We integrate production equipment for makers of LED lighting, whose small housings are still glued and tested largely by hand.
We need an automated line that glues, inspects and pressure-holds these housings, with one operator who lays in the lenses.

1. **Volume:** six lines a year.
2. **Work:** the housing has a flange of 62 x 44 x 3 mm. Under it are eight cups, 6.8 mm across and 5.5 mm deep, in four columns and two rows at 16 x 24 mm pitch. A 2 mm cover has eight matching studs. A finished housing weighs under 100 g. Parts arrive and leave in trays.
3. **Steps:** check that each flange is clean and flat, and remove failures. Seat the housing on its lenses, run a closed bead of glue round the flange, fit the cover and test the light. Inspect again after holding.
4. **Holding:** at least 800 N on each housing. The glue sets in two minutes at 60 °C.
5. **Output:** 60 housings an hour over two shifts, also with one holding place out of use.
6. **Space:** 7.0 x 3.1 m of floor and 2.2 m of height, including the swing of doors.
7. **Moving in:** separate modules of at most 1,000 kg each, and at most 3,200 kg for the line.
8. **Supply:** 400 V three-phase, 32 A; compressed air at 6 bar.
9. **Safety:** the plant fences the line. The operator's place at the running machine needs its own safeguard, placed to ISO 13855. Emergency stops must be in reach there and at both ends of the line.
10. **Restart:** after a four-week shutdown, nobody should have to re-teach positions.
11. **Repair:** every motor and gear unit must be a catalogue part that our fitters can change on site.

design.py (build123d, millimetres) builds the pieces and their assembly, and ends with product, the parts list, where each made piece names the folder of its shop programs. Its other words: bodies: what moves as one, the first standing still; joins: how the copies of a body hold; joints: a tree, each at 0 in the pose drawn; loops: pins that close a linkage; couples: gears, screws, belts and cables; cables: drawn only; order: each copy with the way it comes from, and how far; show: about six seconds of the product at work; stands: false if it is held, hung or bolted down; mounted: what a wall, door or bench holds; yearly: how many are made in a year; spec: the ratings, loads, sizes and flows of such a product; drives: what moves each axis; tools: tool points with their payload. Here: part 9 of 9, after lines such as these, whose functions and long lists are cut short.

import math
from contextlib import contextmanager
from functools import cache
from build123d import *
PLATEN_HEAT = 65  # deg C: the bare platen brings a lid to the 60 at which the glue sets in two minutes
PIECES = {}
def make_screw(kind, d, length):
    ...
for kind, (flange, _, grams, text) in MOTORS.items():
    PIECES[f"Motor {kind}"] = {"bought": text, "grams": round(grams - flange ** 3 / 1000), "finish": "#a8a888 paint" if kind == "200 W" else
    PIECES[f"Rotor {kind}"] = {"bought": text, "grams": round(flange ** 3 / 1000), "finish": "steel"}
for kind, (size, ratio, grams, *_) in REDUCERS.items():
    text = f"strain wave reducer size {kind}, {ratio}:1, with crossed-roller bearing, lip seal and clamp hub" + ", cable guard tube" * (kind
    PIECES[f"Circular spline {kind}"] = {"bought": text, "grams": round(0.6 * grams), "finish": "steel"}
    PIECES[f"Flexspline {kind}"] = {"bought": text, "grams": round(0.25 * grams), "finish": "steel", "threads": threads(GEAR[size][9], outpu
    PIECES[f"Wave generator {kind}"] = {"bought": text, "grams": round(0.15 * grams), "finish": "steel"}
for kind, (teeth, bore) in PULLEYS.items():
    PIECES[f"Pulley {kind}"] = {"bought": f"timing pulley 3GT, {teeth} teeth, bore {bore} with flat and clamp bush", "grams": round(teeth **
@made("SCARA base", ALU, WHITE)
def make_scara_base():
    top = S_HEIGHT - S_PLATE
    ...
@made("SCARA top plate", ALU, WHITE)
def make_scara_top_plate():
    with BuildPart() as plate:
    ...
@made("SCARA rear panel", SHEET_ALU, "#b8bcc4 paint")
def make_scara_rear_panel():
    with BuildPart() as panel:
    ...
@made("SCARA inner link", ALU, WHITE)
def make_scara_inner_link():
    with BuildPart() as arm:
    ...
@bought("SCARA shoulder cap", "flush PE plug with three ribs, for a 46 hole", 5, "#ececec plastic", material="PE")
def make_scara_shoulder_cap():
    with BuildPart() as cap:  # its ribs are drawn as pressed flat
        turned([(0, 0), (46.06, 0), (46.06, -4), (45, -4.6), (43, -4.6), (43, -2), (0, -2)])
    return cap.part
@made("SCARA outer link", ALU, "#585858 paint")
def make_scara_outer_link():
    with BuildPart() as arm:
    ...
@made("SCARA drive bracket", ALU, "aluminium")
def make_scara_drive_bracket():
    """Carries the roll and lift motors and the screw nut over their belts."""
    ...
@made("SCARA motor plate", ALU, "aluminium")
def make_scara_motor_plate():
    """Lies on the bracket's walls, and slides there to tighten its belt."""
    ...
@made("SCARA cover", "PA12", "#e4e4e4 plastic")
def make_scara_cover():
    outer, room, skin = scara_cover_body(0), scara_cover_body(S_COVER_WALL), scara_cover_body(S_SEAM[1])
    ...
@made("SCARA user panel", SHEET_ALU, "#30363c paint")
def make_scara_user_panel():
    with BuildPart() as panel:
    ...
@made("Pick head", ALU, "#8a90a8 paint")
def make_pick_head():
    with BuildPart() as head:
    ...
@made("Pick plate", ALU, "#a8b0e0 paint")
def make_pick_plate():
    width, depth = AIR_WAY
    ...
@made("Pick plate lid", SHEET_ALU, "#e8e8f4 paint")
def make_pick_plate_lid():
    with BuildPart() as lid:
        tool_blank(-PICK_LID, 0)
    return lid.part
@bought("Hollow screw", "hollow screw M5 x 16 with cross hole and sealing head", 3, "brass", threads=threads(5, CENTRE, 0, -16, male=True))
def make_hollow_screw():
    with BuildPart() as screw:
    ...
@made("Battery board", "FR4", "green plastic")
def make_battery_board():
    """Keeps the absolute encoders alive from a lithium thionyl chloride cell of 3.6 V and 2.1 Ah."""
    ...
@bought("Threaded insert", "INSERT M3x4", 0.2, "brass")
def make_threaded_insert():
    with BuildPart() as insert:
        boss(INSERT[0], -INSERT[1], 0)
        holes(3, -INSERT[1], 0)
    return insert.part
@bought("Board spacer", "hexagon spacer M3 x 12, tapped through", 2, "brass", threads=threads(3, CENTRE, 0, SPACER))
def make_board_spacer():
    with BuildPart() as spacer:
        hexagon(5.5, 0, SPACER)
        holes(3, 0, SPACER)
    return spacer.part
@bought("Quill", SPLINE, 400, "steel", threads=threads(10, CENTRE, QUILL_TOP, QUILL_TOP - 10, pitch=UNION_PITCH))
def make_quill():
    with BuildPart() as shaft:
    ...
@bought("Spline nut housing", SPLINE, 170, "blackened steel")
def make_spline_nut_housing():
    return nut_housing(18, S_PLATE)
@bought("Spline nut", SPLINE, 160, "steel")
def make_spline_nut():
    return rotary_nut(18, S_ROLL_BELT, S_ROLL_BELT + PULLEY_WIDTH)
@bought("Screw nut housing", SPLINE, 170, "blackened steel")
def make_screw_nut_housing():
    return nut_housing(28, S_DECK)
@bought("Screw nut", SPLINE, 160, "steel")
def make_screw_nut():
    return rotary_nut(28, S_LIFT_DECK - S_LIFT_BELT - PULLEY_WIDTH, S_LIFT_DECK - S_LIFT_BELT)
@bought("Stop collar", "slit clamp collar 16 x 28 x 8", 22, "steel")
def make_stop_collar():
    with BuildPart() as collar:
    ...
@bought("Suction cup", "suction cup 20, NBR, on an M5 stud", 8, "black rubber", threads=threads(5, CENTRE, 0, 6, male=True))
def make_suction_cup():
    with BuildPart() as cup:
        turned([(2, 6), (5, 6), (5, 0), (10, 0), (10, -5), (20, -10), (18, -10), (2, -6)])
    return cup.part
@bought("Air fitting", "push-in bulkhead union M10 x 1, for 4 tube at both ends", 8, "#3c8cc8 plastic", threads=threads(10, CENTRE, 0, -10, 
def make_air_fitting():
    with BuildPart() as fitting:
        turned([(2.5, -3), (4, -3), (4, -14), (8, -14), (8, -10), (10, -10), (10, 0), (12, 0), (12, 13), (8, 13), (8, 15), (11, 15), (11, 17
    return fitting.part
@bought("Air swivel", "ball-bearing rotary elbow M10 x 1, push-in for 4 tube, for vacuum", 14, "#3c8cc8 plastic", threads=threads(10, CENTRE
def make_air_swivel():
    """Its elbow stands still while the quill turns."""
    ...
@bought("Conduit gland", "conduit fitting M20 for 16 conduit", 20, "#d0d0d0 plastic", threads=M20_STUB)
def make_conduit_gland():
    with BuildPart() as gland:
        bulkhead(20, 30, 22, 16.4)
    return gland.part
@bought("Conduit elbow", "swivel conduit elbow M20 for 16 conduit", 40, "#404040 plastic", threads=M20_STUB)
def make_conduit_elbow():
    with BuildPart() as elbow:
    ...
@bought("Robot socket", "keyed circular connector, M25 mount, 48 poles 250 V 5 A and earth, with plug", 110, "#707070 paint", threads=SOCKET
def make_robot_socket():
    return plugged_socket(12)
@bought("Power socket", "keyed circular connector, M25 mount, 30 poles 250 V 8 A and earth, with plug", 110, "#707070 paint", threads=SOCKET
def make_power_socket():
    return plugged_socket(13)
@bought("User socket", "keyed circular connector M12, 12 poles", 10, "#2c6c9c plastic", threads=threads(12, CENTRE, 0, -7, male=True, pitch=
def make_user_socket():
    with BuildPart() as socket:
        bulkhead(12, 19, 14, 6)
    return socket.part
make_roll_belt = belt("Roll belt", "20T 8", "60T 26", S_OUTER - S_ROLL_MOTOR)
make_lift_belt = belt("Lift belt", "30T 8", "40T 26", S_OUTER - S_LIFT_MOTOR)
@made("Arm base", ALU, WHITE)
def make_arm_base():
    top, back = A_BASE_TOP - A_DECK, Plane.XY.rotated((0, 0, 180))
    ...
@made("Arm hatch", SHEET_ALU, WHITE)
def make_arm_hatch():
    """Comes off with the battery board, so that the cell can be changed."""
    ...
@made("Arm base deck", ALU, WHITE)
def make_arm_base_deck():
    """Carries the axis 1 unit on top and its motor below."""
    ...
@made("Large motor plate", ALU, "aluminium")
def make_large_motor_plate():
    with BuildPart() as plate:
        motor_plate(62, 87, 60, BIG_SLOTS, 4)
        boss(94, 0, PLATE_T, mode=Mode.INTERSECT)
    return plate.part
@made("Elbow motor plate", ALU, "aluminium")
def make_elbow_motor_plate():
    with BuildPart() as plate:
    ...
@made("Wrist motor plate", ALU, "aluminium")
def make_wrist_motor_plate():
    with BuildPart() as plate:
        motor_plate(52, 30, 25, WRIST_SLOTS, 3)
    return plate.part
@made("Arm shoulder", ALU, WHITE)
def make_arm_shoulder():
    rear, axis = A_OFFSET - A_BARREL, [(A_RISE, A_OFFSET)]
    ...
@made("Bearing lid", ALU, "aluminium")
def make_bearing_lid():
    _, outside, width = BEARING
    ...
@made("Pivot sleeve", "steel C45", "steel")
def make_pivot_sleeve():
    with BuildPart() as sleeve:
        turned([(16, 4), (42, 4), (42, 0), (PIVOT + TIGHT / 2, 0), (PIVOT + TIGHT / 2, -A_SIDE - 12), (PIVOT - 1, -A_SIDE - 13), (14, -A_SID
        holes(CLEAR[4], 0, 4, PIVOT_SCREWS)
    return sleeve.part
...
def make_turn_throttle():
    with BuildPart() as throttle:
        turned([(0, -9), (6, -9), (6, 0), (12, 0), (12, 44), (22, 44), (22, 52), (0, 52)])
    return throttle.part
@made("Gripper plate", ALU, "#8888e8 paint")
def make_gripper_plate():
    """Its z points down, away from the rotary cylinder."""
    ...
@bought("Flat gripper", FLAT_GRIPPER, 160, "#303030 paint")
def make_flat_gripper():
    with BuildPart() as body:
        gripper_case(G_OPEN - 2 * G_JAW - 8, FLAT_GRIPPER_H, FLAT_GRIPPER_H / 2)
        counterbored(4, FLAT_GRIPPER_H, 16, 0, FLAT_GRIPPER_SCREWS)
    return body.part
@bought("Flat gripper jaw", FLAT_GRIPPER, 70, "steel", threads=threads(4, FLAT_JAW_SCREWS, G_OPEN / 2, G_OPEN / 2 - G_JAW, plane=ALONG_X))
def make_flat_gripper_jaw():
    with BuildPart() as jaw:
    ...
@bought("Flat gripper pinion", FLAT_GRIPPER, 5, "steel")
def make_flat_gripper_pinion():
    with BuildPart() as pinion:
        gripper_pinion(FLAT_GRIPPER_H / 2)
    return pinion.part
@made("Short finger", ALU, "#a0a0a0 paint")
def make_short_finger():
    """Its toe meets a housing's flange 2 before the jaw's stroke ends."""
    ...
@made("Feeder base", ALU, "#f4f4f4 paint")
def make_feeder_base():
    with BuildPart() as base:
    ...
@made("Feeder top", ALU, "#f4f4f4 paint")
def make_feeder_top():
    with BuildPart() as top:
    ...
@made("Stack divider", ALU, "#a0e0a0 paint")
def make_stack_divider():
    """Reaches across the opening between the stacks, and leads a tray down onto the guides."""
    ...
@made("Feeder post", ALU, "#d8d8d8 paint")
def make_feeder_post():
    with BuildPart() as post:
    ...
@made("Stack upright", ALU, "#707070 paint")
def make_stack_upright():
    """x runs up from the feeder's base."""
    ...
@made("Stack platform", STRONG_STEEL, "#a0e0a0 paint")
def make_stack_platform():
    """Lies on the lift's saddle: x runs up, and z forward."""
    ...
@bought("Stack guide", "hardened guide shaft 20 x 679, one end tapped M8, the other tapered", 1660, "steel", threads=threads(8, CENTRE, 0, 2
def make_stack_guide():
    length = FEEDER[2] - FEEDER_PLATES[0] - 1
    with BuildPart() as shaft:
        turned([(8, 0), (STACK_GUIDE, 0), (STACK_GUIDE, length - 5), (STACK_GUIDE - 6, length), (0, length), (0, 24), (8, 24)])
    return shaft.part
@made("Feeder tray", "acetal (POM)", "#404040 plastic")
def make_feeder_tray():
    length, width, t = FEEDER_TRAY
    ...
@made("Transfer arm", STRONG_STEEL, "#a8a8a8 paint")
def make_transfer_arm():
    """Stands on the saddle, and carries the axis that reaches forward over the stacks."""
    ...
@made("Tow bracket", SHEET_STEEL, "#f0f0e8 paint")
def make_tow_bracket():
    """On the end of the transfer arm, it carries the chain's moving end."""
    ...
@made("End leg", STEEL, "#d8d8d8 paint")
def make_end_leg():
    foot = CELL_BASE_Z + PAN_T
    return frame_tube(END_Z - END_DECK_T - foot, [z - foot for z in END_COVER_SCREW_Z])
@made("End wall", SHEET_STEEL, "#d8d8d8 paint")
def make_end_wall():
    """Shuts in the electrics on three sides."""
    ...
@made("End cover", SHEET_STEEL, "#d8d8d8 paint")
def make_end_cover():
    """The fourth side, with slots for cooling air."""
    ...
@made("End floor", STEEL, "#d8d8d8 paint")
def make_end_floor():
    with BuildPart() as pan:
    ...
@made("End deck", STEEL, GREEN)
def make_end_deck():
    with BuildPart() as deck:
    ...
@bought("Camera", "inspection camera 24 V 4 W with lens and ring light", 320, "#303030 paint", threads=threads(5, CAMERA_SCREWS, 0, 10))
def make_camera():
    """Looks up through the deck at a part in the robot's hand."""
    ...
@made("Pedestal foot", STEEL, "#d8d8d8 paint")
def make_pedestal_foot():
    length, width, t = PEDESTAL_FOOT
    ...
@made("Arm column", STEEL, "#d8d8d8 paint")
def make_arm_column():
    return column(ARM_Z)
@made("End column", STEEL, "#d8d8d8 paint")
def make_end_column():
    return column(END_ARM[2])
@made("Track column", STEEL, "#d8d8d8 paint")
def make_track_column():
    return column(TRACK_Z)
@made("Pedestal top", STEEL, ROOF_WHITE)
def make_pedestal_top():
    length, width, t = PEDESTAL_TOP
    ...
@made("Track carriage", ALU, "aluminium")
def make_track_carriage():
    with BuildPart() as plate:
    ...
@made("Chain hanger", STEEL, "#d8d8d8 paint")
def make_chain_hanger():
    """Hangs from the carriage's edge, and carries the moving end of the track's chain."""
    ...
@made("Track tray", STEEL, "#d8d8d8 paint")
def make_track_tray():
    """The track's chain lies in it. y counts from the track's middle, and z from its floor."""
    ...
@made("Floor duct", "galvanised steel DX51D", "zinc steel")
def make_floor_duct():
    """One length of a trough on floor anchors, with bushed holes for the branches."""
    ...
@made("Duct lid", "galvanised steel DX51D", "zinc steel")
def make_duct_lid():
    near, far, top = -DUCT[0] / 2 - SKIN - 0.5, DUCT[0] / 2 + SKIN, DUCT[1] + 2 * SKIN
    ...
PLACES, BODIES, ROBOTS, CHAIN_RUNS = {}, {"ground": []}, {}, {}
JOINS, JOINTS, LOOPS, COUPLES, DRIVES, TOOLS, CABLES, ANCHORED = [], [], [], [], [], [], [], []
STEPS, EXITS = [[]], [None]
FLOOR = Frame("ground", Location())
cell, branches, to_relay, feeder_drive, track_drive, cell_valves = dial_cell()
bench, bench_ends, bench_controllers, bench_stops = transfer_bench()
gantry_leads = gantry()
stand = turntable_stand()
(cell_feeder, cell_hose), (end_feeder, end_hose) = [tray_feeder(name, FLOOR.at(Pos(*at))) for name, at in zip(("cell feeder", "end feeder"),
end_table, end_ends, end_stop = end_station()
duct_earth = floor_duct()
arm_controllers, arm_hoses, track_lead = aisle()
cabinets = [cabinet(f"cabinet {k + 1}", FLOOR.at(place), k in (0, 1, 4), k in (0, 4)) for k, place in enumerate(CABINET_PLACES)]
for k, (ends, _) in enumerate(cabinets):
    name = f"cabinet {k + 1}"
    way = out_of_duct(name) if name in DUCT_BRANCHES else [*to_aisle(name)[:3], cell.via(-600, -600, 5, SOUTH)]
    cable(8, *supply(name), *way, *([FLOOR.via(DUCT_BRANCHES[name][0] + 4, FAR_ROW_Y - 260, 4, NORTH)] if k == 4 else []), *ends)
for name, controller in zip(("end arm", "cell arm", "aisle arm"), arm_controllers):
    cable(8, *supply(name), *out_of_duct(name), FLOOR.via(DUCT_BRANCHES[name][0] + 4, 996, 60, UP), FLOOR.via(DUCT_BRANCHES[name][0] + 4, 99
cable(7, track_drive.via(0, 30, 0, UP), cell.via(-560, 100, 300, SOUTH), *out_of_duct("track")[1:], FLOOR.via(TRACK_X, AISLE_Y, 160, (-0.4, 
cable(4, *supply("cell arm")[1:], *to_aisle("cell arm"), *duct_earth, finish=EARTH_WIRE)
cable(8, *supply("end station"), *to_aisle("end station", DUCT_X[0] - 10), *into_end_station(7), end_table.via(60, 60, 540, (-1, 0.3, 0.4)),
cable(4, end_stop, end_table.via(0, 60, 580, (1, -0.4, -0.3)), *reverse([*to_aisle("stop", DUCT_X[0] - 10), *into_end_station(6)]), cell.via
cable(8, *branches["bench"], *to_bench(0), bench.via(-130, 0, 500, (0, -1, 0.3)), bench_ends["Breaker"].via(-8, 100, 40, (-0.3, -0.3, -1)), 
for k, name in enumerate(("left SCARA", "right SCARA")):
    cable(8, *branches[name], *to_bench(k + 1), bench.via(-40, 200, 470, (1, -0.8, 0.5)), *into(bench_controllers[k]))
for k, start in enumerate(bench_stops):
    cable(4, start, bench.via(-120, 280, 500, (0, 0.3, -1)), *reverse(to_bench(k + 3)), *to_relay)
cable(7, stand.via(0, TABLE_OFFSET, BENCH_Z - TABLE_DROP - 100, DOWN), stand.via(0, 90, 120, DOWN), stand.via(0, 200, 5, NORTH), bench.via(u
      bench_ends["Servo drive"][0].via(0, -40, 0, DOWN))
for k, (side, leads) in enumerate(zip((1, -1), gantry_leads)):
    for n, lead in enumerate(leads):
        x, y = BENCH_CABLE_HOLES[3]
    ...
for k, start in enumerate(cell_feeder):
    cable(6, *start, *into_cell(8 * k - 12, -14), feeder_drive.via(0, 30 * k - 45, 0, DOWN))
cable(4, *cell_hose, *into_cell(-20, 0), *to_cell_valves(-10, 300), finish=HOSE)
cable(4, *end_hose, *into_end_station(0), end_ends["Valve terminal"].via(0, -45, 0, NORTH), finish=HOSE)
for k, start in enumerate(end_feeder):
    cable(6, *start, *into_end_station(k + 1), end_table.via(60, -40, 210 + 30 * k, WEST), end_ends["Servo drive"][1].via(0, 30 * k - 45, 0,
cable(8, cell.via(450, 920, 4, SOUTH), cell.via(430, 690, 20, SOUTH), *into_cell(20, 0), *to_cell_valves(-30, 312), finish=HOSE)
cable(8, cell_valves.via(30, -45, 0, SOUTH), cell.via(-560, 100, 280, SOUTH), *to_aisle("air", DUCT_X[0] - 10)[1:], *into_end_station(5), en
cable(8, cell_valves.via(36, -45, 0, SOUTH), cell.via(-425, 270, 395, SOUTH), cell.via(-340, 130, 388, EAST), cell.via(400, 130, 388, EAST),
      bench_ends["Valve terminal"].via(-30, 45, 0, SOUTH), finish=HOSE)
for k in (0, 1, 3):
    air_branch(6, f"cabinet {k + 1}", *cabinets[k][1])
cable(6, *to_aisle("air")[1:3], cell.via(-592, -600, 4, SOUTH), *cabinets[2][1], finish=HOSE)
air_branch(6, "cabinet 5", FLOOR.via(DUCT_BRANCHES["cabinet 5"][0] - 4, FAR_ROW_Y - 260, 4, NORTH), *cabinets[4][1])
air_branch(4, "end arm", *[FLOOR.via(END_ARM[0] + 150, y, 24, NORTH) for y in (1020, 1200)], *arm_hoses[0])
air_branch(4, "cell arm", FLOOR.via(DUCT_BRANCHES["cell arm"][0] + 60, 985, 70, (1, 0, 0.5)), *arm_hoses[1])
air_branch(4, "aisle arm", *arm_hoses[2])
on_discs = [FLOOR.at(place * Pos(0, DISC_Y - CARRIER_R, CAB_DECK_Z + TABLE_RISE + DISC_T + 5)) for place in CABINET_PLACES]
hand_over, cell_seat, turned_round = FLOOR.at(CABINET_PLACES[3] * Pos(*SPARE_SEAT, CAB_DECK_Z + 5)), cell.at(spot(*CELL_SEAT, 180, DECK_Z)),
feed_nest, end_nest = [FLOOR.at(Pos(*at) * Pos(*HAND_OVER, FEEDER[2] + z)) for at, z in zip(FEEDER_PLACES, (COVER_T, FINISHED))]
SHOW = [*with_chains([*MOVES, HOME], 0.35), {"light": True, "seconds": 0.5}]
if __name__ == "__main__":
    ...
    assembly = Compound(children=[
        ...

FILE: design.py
        *[place * make_screw("Button screw", 5, 8) for place in PLACES["Button screw M5x8"]],  # Button screw M5x8
        *[place * make_screw("Button screw", 6, 16) for place in PLACES["Button screw M6x16"]],  # Button screw M6x16
        *[place * make_screw("Button screw", 6, 35) for place in PLACES["Button screw M6x35"]],  # Button screw M6x35
        *[place * make_screw("Button screw", 8, 25) for place in PLACES["Button screw M8x25"]],  # Button screw M8x25
        *[place * make_screw("Screw", 2.5, 10) for place in PLACES["Screw M2.5x10"]],  # Screw M2.5x10
        *[place * make_screw("Screw", 3, 6) for place in PLACES["Screw M3x6"]],  # Screw M3x6
        *[place * make_screw("Screw", 3, 10) for place in PLACES["Screw M3x10"]],  # Screw M3x10
        *[place * make_screw("Screw", 3, 14) for place in PLACES["Screw M3x14"]],  # Screw M3x14
        *[place * make_screw("Screw", 4, 10) for place in PLACES["Screw M4x10"]],  # Screw M4x10
        *[place * make_screw("Screw", 4, 12) for place in PLACES["Screw M4x12"]],  # Screw M4x12
        *[place * make_screw("Screw", 4, 16) for place in PLACES["Screw M4x16"]],  # Screw M4x16
        *[place * make_screw("Screw", 4, 25) for place in PLACES["Screw M4x25"]],  # Screw M4x25
        *[place * make_screw("Screw", 4, 45) for place in PLACES["Screw M4x45"]],  # Screw M4x45
        *[place * make_screw("Screw", 4, 60) for place in PLACES["Screw M4x60"]],  # Screw M4x60
        *[place * make_screw("Screw", 5, 12) for place in PLACES["Screw M5x12"]],  # Screw M5x12
        *[place * make_screw("Screw", 5, 16) for place in PLACES["Screw M5x16"]],  # Screw M5x16
        *[place * make_screw("Screw", 5, 20) for place in PLACES["Screw M5x20"]],  # Screw M5x20
        *[place * make_screw("Screw", 5, 22) for place in PLACES["Screw M5x22"]],  # Screw M5x22
        *[place * make_screw("Screw", 5, 40) for place in PLACES["Screw M5x40"]],  # Screw M5x40
        *[place * make_screw("Screw", 6, 10) for place in PLACES["Screw M6x10"]],  # Screw M6x10
        *[place * make_screw("Screw", 6, 20) for place in PLACES["Screw M6x20"]],  # Screw M6x20
        *[place * make_screw("Screw", 6, 45) for place in PLACES["Screw M6x45"]],  # Screw M6x45
        *[place * make_screw("Screw", 8, 25) for place in PLACES["Screw M8x25"]],  # Screw M8x25
        *[place * make_screw("Screw", 8, 40) for place in PLACES["Screw M8x40"]],  # Screw M8x40
        *[place * make_screw("Set screw", 4, 5) for place in PLACES["Set screw M4x5"]],  # Set screw M4x5
        *[place * make_screw("Sunk screw", 3, 10) for place in PLACES["Sunk screw M3x10"]],  # Sunk screw M3x10
        *[place * make_screw("Sunk screw", 4, 12) for place in PLACES["Sunk screw M4x12"]],  # Sunk screw M4x12
        *[place * make_screw("Sunk screw", 5, 16) for place in PLACES["Sunk screw M5x16"]],  # Sunk screw M5x16
        *[place * make_screw("Sunk screw", 6, 14) for place in PLACES["Sunk screw M6x14"]],  # Sunk screw M6x14
        *[place * make_screw("Sunk screw", 6, 25) for place in PLACES["Sunk screw M6x25"]],  # Sunk screw M6x25
        *[place * make_screw("Sunk screw", 8, 30) for place in PLACES["Sunk screw M8x30"]],  # Sunk screw M8x30
        *[place * make_screw("Sunk screw", 8, 40) for place in PLACES["Sunk screw M8x40"]],  # Sunk screw M8x40
        *[place * make_screw("Sunk screw", 10, 35) for place in PLACES["Sunk screw M10x35"]],  # Sunk screw M10x35
    ])

# The work: the left SCARA takes a housing from the turntable's trays to the second shuttle, where the right SCARA's nozzle draws on its flange to prove it clean and flat.
# The left SCARA moves a good one to the first shuttle, which takes it to the gantry's inner head; a bad one rides back to the outer head, which drops it over the bench's end.
# On the dial, at 270 degrees the operator lays lenses in a tray; at 315 the inner head sets a housing on them; at 0 the press seats it. At 45 the load SCARA moves it to the fixture,
# and lays a cover from the feeder's nest in the tray. At 135 the valve runs a bead round the flange, and the cover SCARA sets the cover on it; at 180 the tester lights it.
# At 225 the cell arm takes it by the flange to a carrier on the deck's pins, whose lid it has laid in a seat beside it, and puts the lid on again. The arms take the carrier to a cabinet,
# whose heated platen holds it under 980 N: the cell arm serves cabinet 3, the aisle arm cabinets 2 to 5, and the end arm cabinet 1 and the end shuttle, from a seat on cabinet 4's table.
# The end SCARA lays the lid in its seat, shows the housing to the camera and lays it in the second feeder's nest, which fills trays.
product = {
    "name": "Gluing, inspection and pressure-holding line for LED housings",
    "yearly": 6,

    "pieces": {name: PIECES[name] for name in PLACES},
    "bodies": BODIES,
    "joins": JOINS,  # all seams of a frame, its hinges and studs are welded before it is coated, wherever the order has them
    "joints": JOINTS,
    "loops": LOOPS,
    "couples": COUPLES,
    "drives": DRIVES,  # an air cylinder runs from stop to stop, or to its work; its force is that at 5 bar
    "tools": TOOLS,
    # Supply: 400 V three-phase, 32 A for 18.5 kW connected, by the 18 cable through the padlock isolator on the cell's back to the main switch in its base. All mains devices stand behind a door or screwed panel.
    # 24 V control rail, 10 A: main switch, breaker and the cell's power supply, ahead of the contactors. It feeds the safety relay, the contactors' coils, the light curtain, the PLC, and the cell's I/O, valves, tester and lamps.
    # Drive rail, 32 A a phase: main switch, two 40 A contactors in series, then the motor breaker for the inverter, and sixteen 10 A, 30 mA breakers for the 230 V branches, each by an 8 cable of 2.5 mm2:
    # five cabinets, bench, end station with its controller, the other seven robot controllers, and the cell's two servo drives.
    # 24 V rail, 10 A in each other module: its power supply feeds the remote I/O, terminal board, valves, brakes, sensors, camera, beacon and monitor.
    # Robot motors, brakes and encoders: their controller. A SCARA takes 43 of the 48 poles of its 12 cable, then the conduit. An arm takes 28 of 30 poles for motors and brakes (13 cable),
    # and 28 of 48 for encoders, valve and sensor (12 cable), then the loom through the hollow joints.
    # Encoder backup rail, 3.6 V, 0.33 mA in each robot: the cell on its battery board, by the 2 cable. The encoders report a low cell on their data lines; it is changed with the controller on.
    # Cables and hoses reach the two gantry heads, the feeders' arms and the aisle arm through energy chains.
    # Table, shuttle, gantry, lift, glue, feeder and track motors, with their brakes and encoders: a servo drive, by one 6 or 7 cable each. Dial motor and brake: the inverter, stopped by the dwell switch on the cell's I/O.
    # Air: 6 bar to the cell's valve terminal, by the 8 main to the other terminals, and by 4 and 6 hose to cylinders, grippers and cups.
    # Platen heaters: 230 V, 0.7 A, from the cabinet's breaker, through their own fuse, thermostat and thermal fuse.
    # Earth: with each supply cable, to the screw on each electrics plate, which is bolted to bare metal of its module's frame; each door, each platen and the floor duct has its own wire.
    # Any of the six stop buttons opens the safety relay, which drops both contactors, the drives' safe torque off and the dump valves.
    # The light curtain stops all that moves in the cell: dial, stations, both SCARAs, gantry and cell arm. A cycle that the start buttons ask for begins when the curtain is clear again.
    # The bench, the feeders and the aisle are open, and with them the two bays through which gantry and cell arm reach in: they need the plant's fence.
    "cables": CABLES,
    "order": STEPS[0],
    "show": SHOW,
    "stands": False,
    "mounted": ANCHORED,  # pedestals, feeder bases and duct take floor anchors; levelling and corner feet only stand on the floor
    "spec": {"grams": 2700000, "volts": 400, "watts": 18500, "hot": {f"Heater-{k + 1}": PLATEN_HEAT for k in range(len(cabinets))}},
}
